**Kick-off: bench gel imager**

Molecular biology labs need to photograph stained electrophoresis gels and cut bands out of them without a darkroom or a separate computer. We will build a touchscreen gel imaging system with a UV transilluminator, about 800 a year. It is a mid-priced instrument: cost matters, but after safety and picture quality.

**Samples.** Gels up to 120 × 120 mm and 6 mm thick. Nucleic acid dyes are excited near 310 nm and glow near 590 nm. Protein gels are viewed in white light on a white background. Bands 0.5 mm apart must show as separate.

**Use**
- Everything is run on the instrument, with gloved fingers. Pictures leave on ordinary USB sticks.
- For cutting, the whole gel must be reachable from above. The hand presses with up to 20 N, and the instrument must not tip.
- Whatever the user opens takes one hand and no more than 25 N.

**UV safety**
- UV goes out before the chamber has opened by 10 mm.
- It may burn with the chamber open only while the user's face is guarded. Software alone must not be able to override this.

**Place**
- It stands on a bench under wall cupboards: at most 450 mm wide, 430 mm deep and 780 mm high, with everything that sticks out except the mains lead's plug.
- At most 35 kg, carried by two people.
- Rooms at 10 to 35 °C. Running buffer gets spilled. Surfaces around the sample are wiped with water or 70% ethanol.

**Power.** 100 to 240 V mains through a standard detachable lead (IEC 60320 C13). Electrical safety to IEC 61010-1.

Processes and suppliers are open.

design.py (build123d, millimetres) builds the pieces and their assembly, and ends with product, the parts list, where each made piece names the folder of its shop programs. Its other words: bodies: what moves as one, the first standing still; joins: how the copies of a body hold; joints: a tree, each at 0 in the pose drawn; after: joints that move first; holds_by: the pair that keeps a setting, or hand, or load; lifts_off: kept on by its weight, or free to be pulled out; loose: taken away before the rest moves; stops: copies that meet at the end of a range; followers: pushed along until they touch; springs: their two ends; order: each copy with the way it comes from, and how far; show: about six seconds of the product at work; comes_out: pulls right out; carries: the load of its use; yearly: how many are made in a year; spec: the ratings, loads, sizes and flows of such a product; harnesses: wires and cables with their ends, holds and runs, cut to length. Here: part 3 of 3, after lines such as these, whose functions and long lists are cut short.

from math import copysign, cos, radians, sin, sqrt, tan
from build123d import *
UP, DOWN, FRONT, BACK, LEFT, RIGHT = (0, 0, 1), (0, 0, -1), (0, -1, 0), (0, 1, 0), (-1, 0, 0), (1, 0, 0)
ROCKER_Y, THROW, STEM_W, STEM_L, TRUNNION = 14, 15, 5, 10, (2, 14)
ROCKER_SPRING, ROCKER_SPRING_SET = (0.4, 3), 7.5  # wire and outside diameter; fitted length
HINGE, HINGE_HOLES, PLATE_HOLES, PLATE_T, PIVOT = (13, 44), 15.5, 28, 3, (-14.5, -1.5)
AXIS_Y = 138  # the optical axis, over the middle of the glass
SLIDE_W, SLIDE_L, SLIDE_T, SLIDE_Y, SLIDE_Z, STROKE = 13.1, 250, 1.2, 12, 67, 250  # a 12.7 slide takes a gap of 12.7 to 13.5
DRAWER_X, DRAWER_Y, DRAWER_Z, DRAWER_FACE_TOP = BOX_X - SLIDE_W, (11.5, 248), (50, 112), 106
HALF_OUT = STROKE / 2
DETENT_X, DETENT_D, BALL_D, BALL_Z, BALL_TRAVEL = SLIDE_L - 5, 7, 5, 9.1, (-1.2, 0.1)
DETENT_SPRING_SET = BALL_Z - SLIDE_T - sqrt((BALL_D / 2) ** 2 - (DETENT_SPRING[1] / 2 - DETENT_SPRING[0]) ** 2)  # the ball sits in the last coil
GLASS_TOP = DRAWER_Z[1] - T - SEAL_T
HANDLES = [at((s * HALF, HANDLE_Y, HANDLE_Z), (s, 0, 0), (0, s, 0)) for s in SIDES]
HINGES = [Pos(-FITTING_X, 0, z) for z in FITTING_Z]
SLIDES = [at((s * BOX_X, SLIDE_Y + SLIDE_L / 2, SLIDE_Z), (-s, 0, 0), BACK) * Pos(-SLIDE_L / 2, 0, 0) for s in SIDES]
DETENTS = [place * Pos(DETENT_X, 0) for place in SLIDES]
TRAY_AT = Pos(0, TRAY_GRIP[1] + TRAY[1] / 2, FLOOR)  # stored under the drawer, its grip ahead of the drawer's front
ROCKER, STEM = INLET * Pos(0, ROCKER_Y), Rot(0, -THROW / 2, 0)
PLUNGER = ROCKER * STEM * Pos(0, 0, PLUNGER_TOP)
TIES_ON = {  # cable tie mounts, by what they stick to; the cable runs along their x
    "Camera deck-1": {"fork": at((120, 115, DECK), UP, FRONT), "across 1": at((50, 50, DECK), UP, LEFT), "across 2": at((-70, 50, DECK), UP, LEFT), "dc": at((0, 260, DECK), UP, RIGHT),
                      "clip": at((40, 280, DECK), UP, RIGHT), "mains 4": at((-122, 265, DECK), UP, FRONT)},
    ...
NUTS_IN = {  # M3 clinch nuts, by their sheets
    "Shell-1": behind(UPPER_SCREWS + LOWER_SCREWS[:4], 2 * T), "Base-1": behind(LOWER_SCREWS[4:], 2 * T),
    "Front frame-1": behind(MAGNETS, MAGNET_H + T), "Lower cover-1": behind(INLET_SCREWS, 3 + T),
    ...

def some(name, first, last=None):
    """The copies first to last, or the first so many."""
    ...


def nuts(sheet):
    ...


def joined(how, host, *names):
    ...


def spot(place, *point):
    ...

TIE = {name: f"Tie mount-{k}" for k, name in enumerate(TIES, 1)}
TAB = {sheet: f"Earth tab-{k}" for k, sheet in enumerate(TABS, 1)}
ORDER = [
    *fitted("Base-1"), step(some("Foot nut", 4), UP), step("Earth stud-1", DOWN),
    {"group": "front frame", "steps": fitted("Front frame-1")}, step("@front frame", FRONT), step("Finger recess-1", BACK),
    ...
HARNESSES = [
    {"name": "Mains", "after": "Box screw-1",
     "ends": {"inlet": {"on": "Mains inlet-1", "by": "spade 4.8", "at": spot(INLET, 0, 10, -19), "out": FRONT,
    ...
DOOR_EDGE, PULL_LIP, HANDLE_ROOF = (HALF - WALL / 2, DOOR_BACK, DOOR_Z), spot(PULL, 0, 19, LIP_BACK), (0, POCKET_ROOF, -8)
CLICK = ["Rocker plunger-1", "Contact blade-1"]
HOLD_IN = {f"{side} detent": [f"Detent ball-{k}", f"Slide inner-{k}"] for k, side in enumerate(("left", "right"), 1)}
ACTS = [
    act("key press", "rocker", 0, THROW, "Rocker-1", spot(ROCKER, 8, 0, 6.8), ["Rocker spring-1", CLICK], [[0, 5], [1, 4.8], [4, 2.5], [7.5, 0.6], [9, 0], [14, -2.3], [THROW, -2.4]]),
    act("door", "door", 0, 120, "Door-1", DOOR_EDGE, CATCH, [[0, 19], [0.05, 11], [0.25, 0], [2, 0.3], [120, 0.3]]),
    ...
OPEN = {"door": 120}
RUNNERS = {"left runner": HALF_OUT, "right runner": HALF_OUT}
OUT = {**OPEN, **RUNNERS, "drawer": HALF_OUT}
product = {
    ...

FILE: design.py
    "joins": [
        *joined("weld", "Shell-1", "Base-1", "Front frame-1", "Finger recess-1"), *joined("weld", "Front frame-1", "Base-1", "Finger recess-1"),
        *[join for wall in ("Left wall-1", "Right wall-1") for join in joined("weld", wall, "Chamber floor-1", "Camera deck-1")],  # unbroken TIG seams
        *joined("weld", "Lens tower-1", "Camera deck-1", "Tower cap-1"), ["Camera deck-1", "Chamber floor-1", "weld"],  # unbroken TIG seams
        *joined("weld", "Drawer box-1", "Drawer spacer-1", "Drawer front-1"), ["Drawer front-1", "Drawer spacer-1", "weld"],  # TIG
        *joined("weld", "Tray holder-1", "Left wall-1", "Right wall-1", "Chamber floor-1"), *joined("weld", "Glass frame-1", *some("Frame rail", 2)),  # spot welds
        *joined("press", "Base-1", "Earth stud-1", *some("Foot nut", 4)), *joined("press", "Left wall-1", *some("Box nut", 2), *some("Slide nut", 3)),
        *joined("press", "Right wall-1", *some("Box nut", 3, 4), *some("Slide nut", 4, 6)),
        *joined("press", "Camera deck-1", *some("Standoff", 4)), *joined("press", "Tower cap-1", *some("Stand nut", 2)),
        *joined("press", "Drawer box-1", *some("Drawer nut", 8)), *[join for sheet in NUTS_IN for join in joined("press", sheet, *nuts(sheet))],
        *joined("press", "Door-1", *some("Insert", 6)),  # knurled, and melted in with a hot tip
        *[[tab, sheet, "weld"] for sheet, tab in TAB.items()], *joined("snap", "Shell-1", *some("USB port", 2)),
        *joined("glue", "Screen clamp-1", *some("Clamp pad", 2)), *joined("glue", "Screen clamp-2", *some("Clamp pad", 3, 4)), ["Glass seal-2", "LED pan-1", "glue"],
        *joined("glue", "Door-1", "Sensor magnet-1"), *joined("glue", "Door liner-1", "Door gasket-1"), *joined("glue", "Shield-1", *some("Shield shoe", 2)),
        ["Lens collar-1", "Tower cap-1", "glue"], *[[TIE[name], host, "glue"] for host, mounts in TIES_ON.items() for name in mounts],
        *joined("glue", "Glass seal-1", "Filter glass-1", "Glass frame-1"),  # silicone adhesive
        *joined("glue", "Glass frame-1", "Frame gasket-1", "Shield sensor-1"), ["Sensor magnet-2", "Shield shoe-2", "glue"],
        ["Display-1", "Panel computer-1", "glue"], *joined("glue", "Chamber floor-1", *some("Tray stop", 2))],
    "joints": [
        {"name": "door", "type": "hinge", "on": "cabinet", "moves": "door", "at": spot(HINGES[0], *PIVOT, 0), "axis": DOWN, "range": [0, 180],
         "holds_by": ["Door magnet-1", "Striker-1"]},  # both magnets hold it, and the hinges' own links stop it at 180
        *[{"name": name, "type": "slide", "on": "cabinet", "moves": name, "at": slide.position, "axis": FRONT, "range": [0, HALF_OUT], "after": OPEN}
          for name, slide in zip(RUNNERS, SLIDES)],
        # The drawer rides on both runners, which their ball cages take along at half its stroke
        {"name": "drawer", "type": "slide", "on": "right runner", "moves": "drawer", "at": SLIDES[1].position, "axis": FRONT, "range": [0, HALF_OUT], "after": {**OPEN, **RUNNERS}},
        *[{"name": name, "type": "slide", "on": "cabinet", "moves": name, "at": spot(place, 0, 0, BALL_Z), "axis": tuple(Plane(place).z_dir), "range": BALL_TRAVEL}
          for name, place in zip(HOLD_IN, DETENTS)],
        {"name": "shield", "type": "slide", "on": "drawer", "moves": "shield", "at": (0, DRAWER_Y[0], DRAWER_Z[1]), "axis": UP, "range": [0, 30], "loose": True, "after": OUT},
        {"name": "gel", "type": "slide", "on": "drawer", "moves": "gel", "at": (0, AXIS_Y, GLASS_TOP), "axis": UP, "range": [0, 30], "loose": True, "after": OUT},
        {"name": "tray", "type": "slide", "on": "cabinet", "moves": "tray", "at": TRAY_AT.position, "axis": FRONT, "range": [0, 180], "comes_out": True, "lifts_off": True, "after": OPEN},
        {"name": "rocker", "type": "hinge", "on": "cabinet", "moves": "rocker", "at": ROCKER.position, "axis": UP, "range": [0, THROW], "holds_by": CLICK},
        {"name": "plunger", "type": "slide", "on": "rocker", "moves": "plunger", "at": PLUNGER.position, "axis": tuple(Plane(PLUNGER).z_dir), "range": [0, 1]}],
    "stops": [{"joint": "door", "at": 0, "between": ["Striker-1", "Door magnet-1"]},
              {"joint": "right runner", "at": 0, "between": ["Slide runner-2", "Slide outer-2"]},
              *[{"joint": "rocker", "at": angle, "between": ["Rocker-1", "Mains inlet-1"]} for angle in (0, THROW)]],
    "followers": [{"joint": "plunger", "between": CLICK, "toward": -1}, *[{"joint": name, "between": pair, "toward": 1} for name, pair in HOLD_IN.items()]],
    "springs": [{"copy": "Rocker spring-1", "from": ["plunger", PLUNGER.position], "to": ["rocker", spot(PLUNGER, 0, 0, ROCKER_SPRING_SET)]},
                *[{"copy": spring, "from": ["cabinet", spot(place, 0, 0, SLIDE_T)], "to": [name, spot(place, 0, 0, SLIDE_T + DETENT_SPRING_SET)]}
                  for spring, name, place in zip(some("Detent spring", 2), HOLD_IN, DETENTS)]],
    "harnesses": HARNESSES,
    "order": ORDER,
    "carries": [{"on": ["Filter glass-1"], "newtons": 20}],  # a hand that cuts a band out
    "spec": {"size": [400, 371, 700], "grams": 30000, "volts": 230, "watts": 100, "acts": ACTS,
             "mates": [["Camera-1", "C-mount female"], ["Zoom lens-1", "C-mount male"]],
             "wetted": ["Filter glass-1", "Glass frame-1", "Glass seal-1", "White tray-1", "Shield-1"], "meets": ["water", "ethanol"], "range_c": [10, 35],
             "loads": [{"on": handle, "newtons": 150, "way": UP, "at": spot(place, *HANDLE_ROOF)} for handle, place in zip(some("Handle", 2), HANDLES)]},
    "show": [{"move": {"door": 150}, "seconds": 1.8}, {"move": {**RUNNERS, "drawer": HALF_OUT}, "seconds": 1.8}, {"light": True, "seconds": 2.4}],
}
